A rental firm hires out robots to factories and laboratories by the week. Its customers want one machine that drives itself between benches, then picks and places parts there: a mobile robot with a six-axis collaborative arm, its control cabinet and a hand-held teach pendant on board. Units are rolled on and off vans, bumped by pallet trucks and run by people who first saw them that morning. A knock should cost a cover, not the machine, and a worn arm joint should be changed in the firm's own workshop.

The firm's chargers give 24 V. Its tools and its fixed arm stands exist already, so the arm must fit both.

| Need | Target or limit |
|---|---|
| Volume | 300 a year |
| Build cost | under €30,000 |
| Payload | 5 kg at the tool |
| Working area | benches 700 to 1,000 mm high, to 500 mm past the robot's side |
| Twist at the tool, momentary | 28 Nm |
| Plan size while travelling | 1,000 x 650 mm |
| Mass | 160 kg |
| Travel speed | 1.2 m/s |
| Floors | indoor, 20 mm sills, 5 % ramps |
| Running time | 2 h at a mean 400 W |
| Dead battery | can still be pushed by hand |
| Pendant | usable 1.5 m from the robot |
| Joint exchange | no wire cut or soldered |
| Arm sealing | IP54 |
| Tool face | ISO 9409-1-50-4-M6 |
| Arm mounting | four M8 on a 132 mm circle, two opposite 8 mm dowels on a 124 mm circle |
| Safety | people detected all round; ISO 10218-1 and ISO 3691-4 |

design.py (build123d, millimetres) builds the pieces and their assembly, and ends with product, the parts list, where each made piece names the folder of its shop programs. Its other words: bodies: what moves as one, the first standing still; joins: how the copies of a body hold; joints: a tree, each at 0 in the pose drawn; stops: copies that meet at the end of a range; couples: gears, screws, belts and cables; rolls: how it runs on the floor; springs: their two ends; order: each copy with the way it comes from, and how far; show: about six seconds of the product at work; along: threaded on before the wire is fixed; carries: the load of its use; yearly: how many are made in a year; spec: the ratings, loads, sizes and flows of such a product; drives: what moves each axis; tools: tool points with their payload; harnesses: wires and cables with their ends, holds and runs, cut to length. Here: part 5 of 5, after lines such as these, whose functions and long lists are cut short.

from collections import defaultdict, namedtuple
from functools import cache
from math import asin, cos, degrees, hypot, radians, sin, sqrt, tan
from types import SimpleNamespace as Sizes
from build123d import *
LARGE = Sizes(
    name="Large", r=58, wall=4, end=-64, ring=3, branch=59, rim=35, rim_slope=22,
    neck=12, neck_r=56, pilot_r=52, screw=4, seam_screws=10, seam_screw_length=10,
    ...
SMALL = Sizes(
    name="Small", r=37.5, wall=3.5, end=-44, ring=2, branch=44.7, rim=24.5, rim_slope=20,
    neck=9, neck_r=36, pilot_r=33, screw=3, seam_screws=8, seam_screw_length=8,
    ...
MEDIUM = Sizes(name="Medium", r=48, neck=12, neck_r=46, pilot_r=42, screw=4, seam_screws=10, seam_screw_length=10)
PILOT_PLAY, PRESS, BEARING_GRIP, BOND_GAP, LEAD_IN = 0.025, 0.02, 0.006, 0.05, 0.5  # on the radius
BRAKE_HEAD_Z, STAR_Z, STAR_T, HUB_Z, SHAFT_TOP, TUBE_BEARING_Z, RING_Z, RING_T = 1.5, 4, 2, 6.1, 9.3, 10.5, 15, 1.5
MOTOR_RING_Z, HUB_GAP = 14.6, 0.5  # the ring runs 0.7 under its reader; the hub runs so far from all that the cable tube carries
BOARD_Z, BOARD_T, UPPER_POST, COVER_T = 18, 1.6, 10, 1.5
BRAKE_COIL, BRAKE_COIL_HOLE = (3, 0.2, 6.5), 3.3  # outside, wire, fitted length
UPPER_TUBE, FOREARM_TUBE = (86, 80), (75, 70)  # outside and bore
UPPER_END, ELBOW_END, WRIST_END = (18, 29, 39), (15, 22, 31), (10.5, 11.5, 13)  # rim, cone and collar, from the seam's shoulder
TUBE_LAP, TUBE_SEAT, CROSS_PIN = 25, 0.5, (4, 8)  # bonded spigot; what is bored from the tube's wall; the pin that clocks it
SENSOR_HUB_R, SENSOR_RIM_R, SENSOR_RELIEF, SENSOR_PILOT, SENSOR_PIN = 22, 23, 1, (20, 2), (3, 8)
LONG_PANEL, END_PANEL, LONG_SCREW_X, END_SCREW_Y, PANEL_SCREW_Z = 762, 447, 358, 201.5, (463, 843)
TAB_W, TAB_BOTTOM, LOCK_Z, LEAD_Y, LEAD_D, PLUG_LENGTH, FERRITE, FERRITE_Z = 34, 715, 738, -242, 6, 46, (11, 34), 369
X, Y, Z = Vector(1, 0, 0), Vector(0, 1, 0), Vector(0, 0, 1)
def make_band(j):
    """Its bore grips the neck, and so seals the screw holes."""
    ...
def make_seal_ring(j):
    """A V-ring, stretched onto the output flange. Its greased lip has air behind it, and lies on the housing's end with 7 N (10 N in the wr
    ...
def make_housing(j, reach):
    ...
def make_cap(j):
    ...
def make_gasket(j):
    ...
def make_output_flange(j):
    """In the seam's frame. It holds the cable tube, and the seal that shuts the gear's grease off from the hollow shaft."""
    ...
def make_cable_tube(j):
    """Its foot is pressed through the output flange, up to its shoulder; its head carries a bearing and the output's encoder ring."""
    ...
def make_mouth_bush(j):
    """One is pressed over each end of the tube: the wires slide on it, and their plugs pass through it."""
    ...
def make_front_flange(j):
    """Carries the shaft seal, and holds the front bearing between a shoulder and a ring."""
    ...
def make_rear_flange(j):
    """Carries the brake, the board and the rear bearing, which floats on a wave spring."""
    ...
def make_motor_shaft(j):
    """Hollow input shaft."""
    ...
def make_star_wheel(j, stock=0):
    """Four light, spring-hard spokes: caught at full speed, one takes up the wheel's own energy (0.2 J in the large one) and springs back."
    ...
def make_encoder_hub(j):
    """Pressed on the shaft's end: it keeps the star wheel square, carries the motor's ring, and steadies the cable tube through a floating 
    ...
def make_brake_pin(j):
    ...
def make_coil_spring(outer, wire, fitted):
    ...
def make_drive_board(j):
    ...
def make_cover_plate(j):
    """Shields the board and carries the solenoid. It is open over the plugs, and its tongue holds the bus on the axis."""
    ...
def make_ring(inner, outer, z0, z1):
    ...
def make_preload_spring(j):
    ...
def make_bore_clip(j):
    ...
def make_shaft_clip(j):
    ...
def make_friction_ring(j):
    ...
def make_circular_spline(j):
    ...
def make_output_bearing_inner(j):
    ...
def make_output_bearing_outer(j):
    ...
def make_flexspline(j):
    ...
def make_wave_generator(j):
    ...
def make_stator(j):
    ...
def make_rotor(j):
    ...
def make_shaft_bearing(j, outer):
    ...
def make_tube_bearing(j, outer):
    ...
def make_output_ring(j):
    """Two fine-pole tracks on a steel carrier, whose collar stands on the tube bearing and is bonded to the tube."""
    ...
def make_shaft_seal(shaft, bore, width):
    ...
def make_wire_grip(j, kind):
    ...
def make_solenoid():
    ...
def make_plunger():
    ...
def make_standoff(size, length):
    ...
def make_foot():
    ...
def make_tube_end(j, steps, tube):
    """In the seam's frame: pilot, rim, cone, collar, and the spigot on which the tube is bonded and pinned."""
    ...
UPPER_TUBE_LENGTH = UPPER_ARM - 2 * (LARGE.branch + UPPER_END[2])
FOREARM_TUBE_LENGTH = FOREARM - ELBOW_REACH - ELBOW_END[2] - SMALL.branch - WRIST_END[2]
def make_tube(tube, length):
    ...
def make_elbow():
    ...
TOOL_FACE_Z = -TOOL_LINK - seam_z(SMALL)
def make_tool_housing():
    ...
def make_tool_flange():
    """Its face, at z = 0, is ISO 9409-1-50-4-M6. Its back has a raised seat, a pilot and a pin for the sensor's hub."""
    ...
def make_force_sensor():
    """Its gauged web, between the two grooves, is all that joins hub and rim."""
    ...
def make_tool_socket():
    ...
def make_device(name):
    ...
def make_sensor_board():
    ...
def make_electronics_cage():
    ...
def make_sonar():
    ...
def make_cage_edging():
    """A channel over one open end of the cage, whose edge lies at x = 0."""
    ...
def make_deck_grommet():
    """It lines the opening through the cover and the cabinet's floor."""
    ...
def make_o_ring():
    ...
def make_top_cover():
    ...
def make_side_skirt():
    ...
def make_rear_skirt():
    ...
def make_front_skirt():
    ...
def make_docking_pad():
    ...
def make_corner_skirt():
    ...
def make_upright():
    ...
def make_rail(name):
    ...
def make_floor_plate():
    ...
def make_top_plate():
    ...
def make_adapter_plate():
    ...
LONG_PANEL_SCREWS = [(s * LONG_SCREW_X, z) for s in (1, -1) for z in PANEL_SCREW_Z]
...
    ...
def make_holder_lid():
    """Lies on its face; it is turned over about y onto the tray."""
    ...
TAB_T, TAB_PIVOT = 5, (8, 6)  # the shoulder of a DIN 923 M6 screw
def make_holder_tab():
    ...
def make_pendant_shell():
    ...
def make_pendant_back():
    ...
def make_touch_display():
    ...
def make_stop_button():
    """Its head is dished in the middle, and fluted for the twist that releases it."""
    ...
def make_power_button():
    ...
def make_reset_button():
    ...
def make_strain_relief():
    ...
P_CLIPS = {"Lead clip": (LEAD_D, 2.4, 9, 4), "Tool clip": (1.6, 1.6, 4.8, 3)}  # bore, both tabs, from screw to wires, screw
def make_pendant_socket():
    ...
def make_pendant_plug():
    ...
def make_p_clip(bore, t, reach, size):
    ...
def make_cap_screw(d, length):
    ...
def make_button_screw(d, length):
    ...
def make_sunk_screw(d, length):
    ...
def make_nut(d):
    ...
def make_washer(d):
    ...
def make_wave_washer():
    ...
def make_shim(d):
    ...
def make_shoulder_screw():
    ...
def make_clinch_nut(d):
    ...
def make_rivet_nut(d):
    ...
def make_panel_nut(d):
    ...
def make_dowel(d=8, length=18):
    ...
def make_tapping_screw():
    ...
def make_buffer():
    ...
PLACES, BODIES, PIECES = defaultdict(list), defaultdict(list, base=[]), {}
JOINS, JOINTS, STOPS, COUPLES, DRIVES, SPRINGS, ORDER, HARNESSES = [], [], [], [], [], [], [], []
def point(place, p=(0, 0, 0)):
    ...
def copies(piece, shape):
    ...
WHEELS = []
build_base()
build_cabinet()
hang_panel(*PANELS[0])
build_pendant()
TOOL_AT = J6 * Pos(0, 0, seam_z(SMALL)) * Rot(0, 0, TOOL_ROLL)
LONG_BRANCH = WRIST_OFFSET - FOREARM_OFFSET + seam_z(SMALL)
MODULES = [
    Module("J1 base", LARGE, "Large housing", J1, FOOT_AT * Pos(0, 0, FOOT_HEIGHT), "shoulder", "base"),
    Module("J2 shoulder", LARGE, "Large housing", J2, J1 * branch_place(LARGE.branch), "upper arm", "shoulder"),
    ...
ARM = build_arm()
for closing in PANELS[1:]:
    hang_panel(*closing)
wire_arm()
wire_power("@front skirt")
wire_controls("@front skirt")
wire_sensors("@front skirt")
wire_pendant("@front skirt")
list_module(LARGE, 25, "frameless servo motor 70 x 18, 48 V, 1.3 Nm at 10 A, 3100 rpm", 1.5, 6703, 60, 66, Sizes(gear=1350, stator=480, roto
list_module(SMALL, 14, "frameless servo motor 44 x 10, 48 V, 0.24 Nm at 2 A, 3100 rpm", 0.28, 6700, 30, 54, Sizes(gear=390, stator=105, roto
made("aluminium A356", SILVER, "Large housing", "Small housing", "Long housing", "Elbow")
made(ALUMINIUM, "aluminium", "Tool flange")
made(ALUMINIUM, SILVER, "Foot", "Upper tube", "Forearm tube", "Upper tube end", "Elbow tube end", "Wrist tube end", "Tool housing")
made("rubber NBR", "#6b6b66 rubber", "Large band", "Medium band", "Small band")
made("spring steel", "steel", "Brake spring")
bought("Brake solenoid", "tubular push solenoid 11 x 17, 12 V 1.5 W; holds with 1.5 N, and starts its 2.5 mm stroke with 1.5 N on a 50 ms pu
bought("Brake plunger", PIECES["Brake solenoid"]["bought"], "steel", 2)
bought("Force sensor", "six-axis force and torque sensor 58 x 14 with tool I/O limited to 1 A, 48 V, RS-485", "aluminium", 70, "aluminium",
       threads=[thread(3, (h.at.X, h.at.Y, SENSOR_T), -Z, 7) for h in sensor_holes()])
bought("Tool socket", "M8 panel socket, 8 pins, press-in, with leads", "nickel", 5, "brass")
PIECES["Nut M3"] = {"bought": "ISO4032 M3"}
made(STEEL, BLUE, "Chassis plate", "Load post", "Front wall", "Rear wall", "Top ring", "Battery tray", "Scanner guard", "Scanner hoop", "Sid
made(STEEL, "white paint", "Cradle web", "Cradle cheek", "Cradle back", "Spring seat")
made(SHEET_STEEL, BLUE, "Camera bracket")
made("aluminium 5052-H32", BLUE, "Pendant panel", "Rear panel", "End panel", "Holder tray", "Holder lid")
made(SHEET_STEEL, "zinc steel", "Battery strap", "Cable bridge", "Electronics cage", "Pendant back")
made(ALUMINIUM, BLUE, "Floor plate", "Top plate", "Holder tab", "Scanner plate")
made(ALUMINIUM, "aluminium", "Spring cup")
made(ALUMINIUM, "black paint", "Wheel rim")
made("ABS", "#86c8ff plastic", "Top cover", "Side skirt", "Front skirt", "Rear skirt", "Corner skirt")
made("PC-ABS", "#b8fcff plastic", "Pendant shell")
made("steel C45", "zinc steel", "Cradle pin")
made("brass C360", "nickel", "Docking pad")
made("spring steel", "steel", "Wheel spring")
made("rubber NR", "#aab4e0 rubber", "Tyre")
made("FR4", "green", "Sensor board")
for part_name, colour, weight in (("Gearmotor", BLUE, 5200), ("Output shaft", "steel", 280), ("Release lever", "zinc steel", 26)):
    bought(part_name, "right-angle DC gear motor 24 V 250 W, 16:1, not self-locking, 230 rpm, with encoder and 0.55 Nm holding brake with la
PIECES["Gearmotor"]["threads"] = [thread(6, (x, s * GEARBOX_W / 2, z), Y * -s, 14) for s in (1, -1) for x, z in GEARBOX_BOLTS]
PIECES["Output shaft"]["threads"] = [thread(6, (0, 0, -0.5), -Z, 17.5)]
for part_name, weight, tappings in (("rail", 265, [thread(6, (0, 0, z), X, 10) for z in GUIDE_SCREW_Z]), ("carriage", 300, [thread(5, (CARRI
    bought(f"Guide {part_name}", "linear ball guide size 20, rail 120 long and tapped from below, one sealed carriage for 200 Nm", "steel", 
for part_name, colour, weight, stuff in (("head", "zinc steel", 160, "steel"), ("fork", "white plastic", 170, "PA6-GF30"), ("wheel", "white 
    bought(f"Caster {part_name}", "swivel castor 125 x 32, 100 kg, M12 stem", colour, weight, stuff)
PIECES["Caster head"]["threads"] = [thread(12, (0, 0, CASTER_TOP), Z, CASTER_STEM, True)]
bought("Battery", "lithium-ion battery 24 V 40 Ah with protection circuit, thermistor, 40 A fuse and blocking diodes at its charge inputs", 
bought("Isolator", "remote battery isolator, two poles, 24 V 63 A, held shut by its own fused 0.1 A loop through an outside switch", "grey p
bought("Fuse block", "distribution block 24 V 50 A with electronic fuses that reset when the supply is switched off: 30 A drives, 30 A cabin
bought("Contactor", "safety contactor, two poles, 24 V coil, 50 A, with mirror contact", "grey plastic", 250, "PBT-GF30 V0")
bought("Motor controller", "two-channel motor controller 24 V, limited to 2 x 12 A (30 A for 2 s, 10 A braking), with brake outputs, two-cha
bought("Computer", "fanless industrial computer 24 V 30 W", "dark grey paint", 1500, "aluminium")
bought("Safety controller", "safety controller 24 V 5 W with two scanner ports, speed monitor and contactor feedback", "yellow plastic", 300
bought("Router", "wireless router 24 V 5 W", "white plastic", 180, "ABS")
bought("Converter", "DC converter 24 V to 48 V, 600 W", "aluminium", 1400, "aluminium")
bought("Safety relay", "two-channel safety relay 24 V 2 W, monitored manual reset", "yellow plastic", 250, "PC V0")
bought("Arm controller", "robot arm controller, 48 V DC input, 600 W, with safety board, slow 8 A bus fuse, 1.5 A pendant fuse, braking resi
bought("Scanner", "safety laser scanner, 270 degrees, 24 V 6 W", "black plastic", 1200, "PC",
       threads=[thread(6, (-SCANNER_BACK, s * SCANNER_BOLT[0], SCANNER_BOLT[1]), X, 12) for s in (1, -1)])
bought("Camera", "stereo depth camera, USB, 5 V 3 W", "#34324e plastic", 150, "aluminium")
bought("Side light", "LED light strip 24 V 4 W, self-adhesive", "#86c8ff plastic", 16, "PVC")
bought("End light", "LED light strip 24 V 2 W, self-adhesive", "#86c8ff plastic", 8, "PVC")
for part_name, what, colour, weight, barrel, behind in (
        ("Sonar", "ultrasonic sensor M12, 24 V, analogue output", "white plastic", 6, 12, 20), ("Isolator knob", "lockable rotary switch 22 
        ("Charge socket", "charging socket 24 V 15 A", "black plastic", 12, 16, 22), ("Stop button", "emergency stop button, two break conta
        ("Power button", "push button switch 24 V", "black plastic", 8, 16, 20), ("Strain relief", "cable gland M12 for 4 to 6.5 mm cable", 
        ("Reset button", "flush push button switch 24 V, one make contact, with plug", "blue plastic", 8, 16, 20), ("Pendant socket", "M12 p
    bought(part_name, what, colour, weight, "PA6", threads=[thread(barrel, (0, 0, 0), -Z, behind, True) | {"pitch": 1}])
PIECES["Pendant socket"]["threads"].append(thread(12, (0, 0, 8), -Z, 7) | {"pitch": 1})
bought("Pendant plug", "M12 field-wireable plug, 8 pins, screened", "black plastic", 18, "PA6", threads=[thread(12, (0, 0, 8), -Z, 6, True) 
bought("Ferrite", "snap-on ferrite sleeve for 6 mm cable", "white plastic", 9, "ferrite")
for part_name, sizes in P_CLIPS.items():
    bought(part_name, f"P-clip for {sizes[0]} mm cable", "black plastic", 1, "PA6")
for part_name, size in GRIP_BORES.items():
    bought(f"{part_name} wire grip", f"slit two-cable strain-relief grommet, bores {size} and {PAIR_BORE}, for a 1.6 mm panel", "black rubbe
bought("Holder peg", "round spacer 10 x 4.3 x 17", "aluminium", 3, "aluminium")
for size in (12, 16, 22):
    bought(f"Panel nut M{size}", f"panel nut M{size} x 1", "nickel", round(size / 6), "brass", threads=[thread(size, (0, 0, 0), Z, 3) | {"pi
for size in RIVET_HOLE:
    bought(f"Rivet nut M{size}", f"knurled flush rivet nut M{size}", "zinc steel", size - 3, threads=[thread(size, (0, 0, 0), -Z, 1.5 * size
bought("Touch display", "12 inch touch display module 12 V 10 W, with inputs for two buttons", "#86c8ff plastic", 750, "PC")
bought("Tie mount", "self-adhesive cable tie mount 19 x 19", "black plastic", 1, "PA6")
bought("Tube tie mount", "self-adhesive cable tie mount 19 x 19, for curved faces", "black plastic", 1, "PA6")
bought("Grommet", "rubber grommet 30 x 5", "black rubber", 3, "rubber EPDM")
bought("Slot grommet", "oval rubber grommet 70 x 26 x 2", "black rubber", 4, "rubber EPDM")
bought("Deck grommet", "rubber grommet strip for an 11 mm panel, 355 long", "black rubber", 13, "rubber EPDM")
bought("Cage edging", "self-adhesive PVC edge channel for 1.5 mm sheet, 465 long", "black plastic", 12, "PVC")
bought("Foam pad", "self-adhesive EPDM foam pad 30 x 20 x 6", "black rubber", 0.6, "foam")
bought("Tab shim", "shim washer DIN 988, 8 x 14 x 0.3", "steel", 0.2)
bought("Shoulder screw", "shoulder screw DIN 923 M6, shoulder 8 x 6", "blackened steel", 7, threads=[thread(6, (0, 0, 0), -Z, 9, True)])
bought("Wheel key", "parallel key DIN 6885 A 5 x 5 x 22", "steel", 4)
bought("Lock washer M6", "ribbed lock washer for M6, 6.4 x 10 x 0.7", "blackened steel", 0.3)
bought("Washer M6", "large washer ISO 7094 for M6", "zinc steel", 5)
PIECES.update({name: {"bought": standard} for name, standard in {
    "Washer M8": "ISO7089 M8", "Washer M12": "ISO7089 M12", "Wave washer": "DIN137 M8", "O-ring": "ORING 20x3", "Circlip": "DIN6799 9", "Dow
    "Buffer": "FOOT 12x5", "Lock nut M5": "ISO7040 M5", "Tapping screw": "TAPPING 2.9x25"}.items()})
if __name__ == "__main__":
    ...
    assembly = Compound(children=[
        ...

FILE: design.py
        *copies("Sensor board", make_sensor_board()),  # Sensor board
        *copies("Cap screw M3x6", make_cap_screw(3, 6)),  # Cap screw M3x6
        *copies("Front skirt", make_front_skirt()),  # Front skirt
        *copies("Panel nut M12", make_panel_nut(12)),  # Panel nut M12
        *copies("Sonar", make_sonar()),  # Sonar
        *copies("Docking pad", make_docking_pad()),  # Docking pad
        *copies("Button screw M4x6", make_button_screw(4, 6)),  # Button screw M4x6
        *copies("Rear skirt", make_rear_skirt()),  # Rear skirt
        *copies("Side skirt", make_side_skirt()),  # Side skirt
        *copies("Corner skirt", make_corner_skirt()),  # Corner skirt
        *copies("Electronics cage", make_electronics_cage()),  # Electronics cage
        *copies("Cage edging", make_cage_edging()),  # Cage edging
        *copies("O-ring", make_o_ring()),  # O-ring
        *copies("Top cover", make_top_cover()),  # Top cover
        *copies("Floor plate", make_floor_plate()),  # Floor plate
        *copies("Sunk screw M10x25", make_sunk_screw(10, 25)),  # Sunk screw M10x25
        *copies("Deck grommet", make_deck_grommet()),  # Deck grommet
        *copies("Converter", make_device("Converter")),  # Converter
        *copies("Safety relay", make_device("Safety relay")),  # Safety relay
        *copies("Arm controller", make_device("Arm controller")),  # Arm controller
        *copies("Upright", make_upright()),  # Upright
        *copies("Side rail", make_rail("Side rail")),  # Side rail
        *copies("Bottom end rail", make_rail("Bottom end rail")),  # Bottom end rail
        *copies("Top rail", make_rail("Top rail")),  # Top rail
        *copies("Top end rail", make_rail("Top end rail")),  # Top end rail
        *copies("Arm beam", make_rail("Arm beam")),  # Arm beam
        *copies("Rivet nut M6", make_rivet_nut(6)),  # Rivet nut M6
        *copies("Rivet nut M8", make_rivet_nut(8)),  # Rivet nut M8
        *copies("Rivet nut M5", make_rivet_nut(5)),  # Rivet nut M5
        *copies("Cap screw M6x10", make_cap_screw(6, 10)),  # Cap screw M6x10
        *copies("Top plate", make_top_plate()),  # Top plate
        *copies("Sunk screw M6x25", make_sunk_screw(6, 25)),  # Sunk screw M6x25
        *copies("Adapter plate", make_adapter_plate()),  # Adapter plate
        *copies("Sunk screw M8x35", make_sunk_screw(8, 35)),  # Sunk screw M8x35
        *copies("Dowel", make_dowel()),  # Dowel
        *copies("Pendant panel", make_panel(LONG_PANEL, LONG_PANEL_SCREWS, holder=True)),  # Pendant panel
        *copies("Holder tray", make_holder_tray()),  # Holder tray
        *copies("Holder peg", make_ring(2.15, PEG[0] / 2, 0, PEG[1])),  # Holder peg
        *copies("Button screw M4x25", make_button_screw(4, 25)),  # Button screw M4x25
        *copies("Lead clip", make_p_clip(*P_CLIPS["Lead clip"])),  # Lead clip
        *copies("Buffer", make_buffer()),  # Buffer
        *copies("Pendant socket", make_pendant_socket()),  # Pendant socket
        *copies("Pendant plug", make_pendant_plug()),  # Pendant plug
        *copies("Ferrite", make_ring(LEAD_D / 2, FERRITE[0] / 2, 0, FERRITE[1])),  # Ferrite
        *copies("Strain relief", make_strain_relief()),  # Strain relief
        *copies("Holder lid", make_holder_lid()),  # Holder lid
        *copies("Clinch nut M3", make_clinch_nut(3)),  # Clinch nut M3
        *copies("Button screw M3x6", make_button_screw(3, 6)),  # Button screw M3x6
        *copies("Pendant shell", make_pendant_shell()),  # Pendant shell
        *copies("Stop button", make_stop_button()),  # Stop button
        *copies("Power button", make_power_button()),  # Power button
        *copies("Touch display", make_touch_display()),  # Touch display
        *copies("Pendant back", make_pendant_back()),  # Pendant back
        *copies("Tapping screw", make_tapping_screw()),  # Tapping screw
        *copies("Tab shim", make_shim(TAB_PIVOT[0])),  # Tab shim
        *copies("Holder tab", make_holder_tab()),  # Holder tab
        *copies("Wave washer", make_wave_washer()),  # Wave washer
        *copies("Shoulder screw", make_shoulder_screw()),  # Shoulder screw
        *copies("Large housing", make_housing(LARGE, LARGE.branch)),  # Large housing
        *copies("Large rear flange", make_rear_flange(LARGE)),  # Large rear flange
        *copies("Cap screw M3x12", make_cap_screw(3, 12)),  # Cap screw M3x12
        *copies("Large stator", make_stator(LARGE)),  # Large stator
        *copies("Large preload spring", make_preload_spring(LARGE)),  # Large preload spring
        *copies("Large motor shaft", make_motor_shaft(LARGE)),  # Large motor shaft
        *copies("Large rotor", make_rotor(LARGE)),  # Large rotor
        *copies("Large front flange", make_front_flange(LARGE)),  # Large front flange
        *copies("Large bearing inner", make_shaft_bearing(LARGE, outer=False)),  # Large bearing inner
        *copies("Large bearing outer", make_shaft_bearing(LARGE, outer=True)),  # Large bearing outer
        *copies("Large bore clip", make_bore_clip(LARGE)),  # Large bore clip
        *copies("Large shaft clip", make_shaft_clip(LARGE)),  # Large shaft clip
        *copies("Large shaft seal", make_shaft_seal(LARGE.bearing[0] + 2 * BEARING_GRIP, *LARGE.seal)),  # Large shaft seal
        *copies("Large nose seal", make_shaft_seal(*LARGE.nose_seal)),  # Large nose seal
        *copies("Large flexspline", make_flexspline(LARGE)),  # Large flexspline
        *copies("Large output bearing outer", make_output_bearing_outer(LARGE)),  # Large output bearing outer
        *copies("Large wave generator", make_wave_generator(LARGE)),  # Large wave generator
        *copies("Large circular spline", make_circular_spline(LARGE)),  # Large circular spline
        *copies("Large output bearing inner", make_output_bearing_inner(LARGE)),  # Large output bearing inner
        *copies("Cap screw M4x35", make_cap_screw(4, 35)),  # Cap screw M4x35
        *copies("Large output flange", make_output_flange(LARGE)),  # Large output flange
        *copies("Large cable tube", make_cable_tube(LARGE)),  # Large cable tube
        *copies("Cap screw M4x16", make_cap_screw(4, 16)),  # Cap screw M4x16
        *copies("Large seal ring", make_seal_ring(LARGE)),  # Large seal ring
        *copies("Brake spring", make_coil_spring(*BRAKE_COIL)),  # Brake spring
        *copies("Large brake pin", make_brake_pin(LARGE)),  # Large brake pin
        *copies("Large friction ring", make_friction_ring(LARGE)),  # Large friction ring
        *copies("Large star wheel", make_star_wheel(LARGE)),  # Large star wheel
        *copies("Large encoder hub", make_encoder_hub(LARGE)),  # Large encoder hub
        *copies("Large motor encoder ring", make_ring(*LARGE.motor_ring, MOTOR_RING_Z, MOTOR_RING_Z + RING_T)),  # Large motor encoder ring
        *copies("Large tube bearing inner", make_tube_bearing(LARGE, outer=False)),  # Large tube bearing inner
        *copies("Large tube bearing outer", make_tube_bearing(LARGE, outer=True)),  # Large tube bearing outer
        *copies("Large output encoder ring", make_output_ring(LARGE)),  # Large output encoder ring
        *copies("Large mouth bush", make_mouth_bush(LARGE)),  # Large mouth bush
        *copies("Large board standoff", make_standoff(LARGE.cap_screw, BOARD_Z)),  # Large board standoff
        *copies("Large drive board", make_drive_board(LARGE)),  # Large drive board
        *copies("Large wire grip", make_wire_grip(LARGE, "Large")),  # Large wire grip
        *copies("Elbow wire grip", make_wire_grip(LARGE, "Elbow")),  # Elbow wire grip
        *copies("Large cover plate", make_cover_plate(LARGE)),  # Large cover plate
        *copies("Brake solenoid", make_solenoid()),  # Brake solenoid
        *copies("Brake plunger", make_plunger()),  # Brake plunger
        *copies("Nut M3", make_nut(3)),  # Nut M3

        *copies("Small housing", make_housing(SMALL, SMALL.branch)),  # Small housing
        *copies("Small rear flange", make_rear_flange(SMALL)),  # Small rear flange
        *copies("Cap screw M2.5x12", make_cap_screw(2.5, 12)),  # Cap screw M2.5x12
        *copies("Small stator", make_stator(SMALL)),  # Small stator
        *copies("Small preload spring", make_preload_spring(SMALL)),  # Small preload spring
        *copies("Small motor shaft", make_motor_shaft(SMALL)),  # Small motor shaft
        *copies("Small rotor", make_rotor(SMALL)),  # Small rotor
        *copies("Small front flange", make_front_flange(SMALL)),  # Small front flange
        *copies("Small bearing inner", make_shaft_bearing(SMALL, outer=False)),  # Small bearing inner
        *copies("Small bearing outer", make_shaft_bearing(SMALL, outer=True)),  # Small bearing outer
        *copies("Small bore clip", make_bore_clip(SMALL)),  # Small bore clip
        *copies("Small shaft clip", make_shaft_clip(SMALL)),  # Small shaft clip
        *copies("Small shaft seal", make_shaft_seal(SMALL.bearing[0] + 2 * BEARING_GRIP, *SMALL.seal)),  # Small shaft seal
        *copies("Small nose seal", make_shaft_seal(*SMALL.nose_seal)),  # Small nose seal
        *copies("Small flexspline", make_flexspline(SMALL)),  # Small flexspline
        *copies("Small output bearing outer", make_output_bearing_outer(SMALL)),  # Small output bearing outer
        *copies("Small wave generator", make_wave_generator(SMALL)),  # Small wave generator
        *copies("Small circular spline", make_circular_spline(SMALL)),  # Small circular spline
        *copies("Small output bearing inner", make_output_bearing_inner(SMALL)),  # Small output bearing inner
        *copies("Cap screw M3x25", make_cap_screw(3, 25)),  # Cap screw M3x25
        *copies("Small output flange", make_output_flange(SMALL)),  # Small output flange
        *copies("Small cable tube", make_cable_tube(SMALL)),  # Small cable tube
        *copies("Cap screw M3x10", make_cap_screw(3, 10)),  # Cap screw M3x10
        *copies("Small seal ring", make_seal_ring(SMALL)),  # Small seal ring
        *copies("Small brake pin", make_brake_pin(SMALL)),  # Small brake pin
        *copies("Small friction ring", make_friction_ring(SMALL)),  # Small friction ring
        *copies("Small star wheel", make_star_wheel(SMALL)),  # Small star wheel
        *copies("Small encoder hub", make_encoder_hub(SMALL)),  # Small encoder hub
        *copies("Small motor encoder ring", make_ring(*SMALL.motor_ring, MOTOR_RING_Z, MOTOR_RING_Z + RING_T)),  # Small motor encoder ring
        *copies("Small tube bearing inner", make_tube_bearing(SMALL, outer=False)),  # Small tube bearing inner
        *copies("Small tube bearing outer", make_tube_bearing(SMALL, outer=True)),  # Small tube bearing outer
        *copies("Small output encoder ring", make_output_ring(SMALL)),  # Small output encoder ring
        *copies("Small mouth bush", make_mouth_bush(SMALL)),  # Small mouth bush
        *copies("Small board standoff", make_standoff(SMALL.cap_screw, BOARD_Z)),  # Small board standoff
        *copies("Small drive board", make_drive_board(SMALL)),  # Small drive board
        *copies("Small wire grip", make_wire_grip(SMALL, "Small")),  # Small wire grip
        *copies("Small cover standoff", make_standoff(SMALL.cap_screw, UPPER_POST)),  # Small cover standoff
        *copies("Small cover plate", make_cover_plate(SMALL)),  # Small cover plate
        *copies("Cap screw M2.5x6", make_cap_screw(2.5, 6)),  # Cap screw M2.5x6
        *copies("Long housing", make_housing(SMALL, LONG_BRANCH)),  # Long housing
        *copies("Foot", make_foot()),  # Foot
        *copies("Washer M8", make_washer(8)),  # Washer M8
        *copies("Cap screw M8x35", make_cap_screw(8, 35)),  # Cap screw M8x35
        *copies("Sunk screw M4x10", make_sunk_screw(4, 10)),  # Sunk screw M4x10
        *copies("Large band", make_band(LARGE)),  # Large band
        *copies("Upper tube", make_tube(UPPER_TUBE, UPPER_TUBE_LENGTH)),  # Upper tube
        *copies("Upper tube end", make_tube_end(LARGE, UPPER_END, UPPER_TUBE)),  # Upper tube end
        *copies("Cross pin", make_dowel(*CROSS_PIN)),  # Cross pin
        *copies("Elbow", make_elbow()),  # Elbow
        *copies("Forearm tube", make_tube(FOREARM_TUBE, FOREARM_TUBE_LENGTH)),  # Forearm tube
        *copies("Elbow tube end", make_tube_end(MEDIUM, ELBOW_END, FOREARM_TUBE)),  # Elbow tube end
        *copies("Wrist tube end", make_tube_end(SMALL, WRIST_END, FOREARM_TUBE)),  # Wrist tube end
        *copies("Medium band", make_band(MEDIUM)),  # Medium band
        *copies("Sunk screw M3x8", make_sunk_screw(3, 8)),  # Sunk screw M3x8
        *copies("Small band", make_band(SMALL)),  # Small band
        *copies("Tool housing", make_tool_housing()),  # Tool housing
        *copies("Tool socket", make_tool_socket()),  # Tool socket
        *copies("Sensor pin", make_dowel(*SENSOR_PIN)),  # Sensor pin
        *copies("Tool flange", make_tool_flange()),  # Tool flange
        *copies("Force sensor", make_force_sensor()),  # Force sensor
        *copies("Cap screw M3x16", make_cap_screw(3, 16)),  # Cap screw M3x16
        *copies("Tool clip", make_p_clip(*P_CLIPS["Tool clip"])),  # Tool clip
        *copies("Cap screw M3x8", make_cap_screw(3, 8)),  # Cap screw M3x8
        *copies("Large gasket", make_gasket(LARGE)),  # Large gasket
        *copies("Large cap", make_cap(LARGE)),  # Large cap
        *copies("Small gasket", make_gasket(SMALL)),  # Small gasket
        *copies("Small cap", make_cap(SMALL)),  # Small cap
        *copies("Rear panel", make_panel(LONG_PANEL, LONG_PANEL_SCREWS, reset=True)),  # Rear panel
        *copies("Reset button", make_reset_button()),  # Reset button
        *copies("End panel", make_panel(END_PANEL, END_PANEL_SCREWS)),  # End panel
    ])

product = {
    "name": "Mobile robot with cobot arm",
    "yearly": 300,
    "pieces": PIECES, "bodies": BODIES, "joins": JOINS, "joints": JOINTS, "stops": STOPS, "couples": COUPLES, "springs": SPRINGS,
    "drives": DRIVES, "harnesses": HARNESSES, "order": ORDER,
    "rolls": {"along": [1, 0, 0], "wheels": WHEELS},
    "tools": [{"on": "Tool flange-1", "at": point(TOOL_AT, Z * TOOL_FACE_Z), "payload_kg": 5}],
    "carries": [{"on": ["Tool flange-1"], "newtons": 50}],
    "show": [
        {"move": {"roll": 500}, "seconds": 1.5},
        *[{"move": dict(zip([m.name for m in MODULES], angles)), "seconds": seconds} for angles, seconds in (
            ((-20, 70, -35, 57, -40, 90), 1.2), ((-20, 90, -42, 70, -40, 90), 0.6), ((70, 30, 25, 77, -40, 360), 1.7), ((70, 57, 33, 112, -40, 360), 0.7), ((70, 30, 25, 77, -40, 270), 0.6), ((0,) * 6, 1.6))],
        {"move": {"roll": 900}, "seconds": 1.2}],
    "spec": {
        "size": [910, 600, 1513], "grams": 139000,
        "volts": 24, "watts": 400, "run_hours": 2,
        "loads": [{"joint": "J2 shoulder", "newton_metres": 150}, {"joint": "J6 wrist 3", "newton_metres": 28}],
        "mates": [["Tool flange-1", "PCD 50"], ["Foot-1", "PCD 132"]]}}
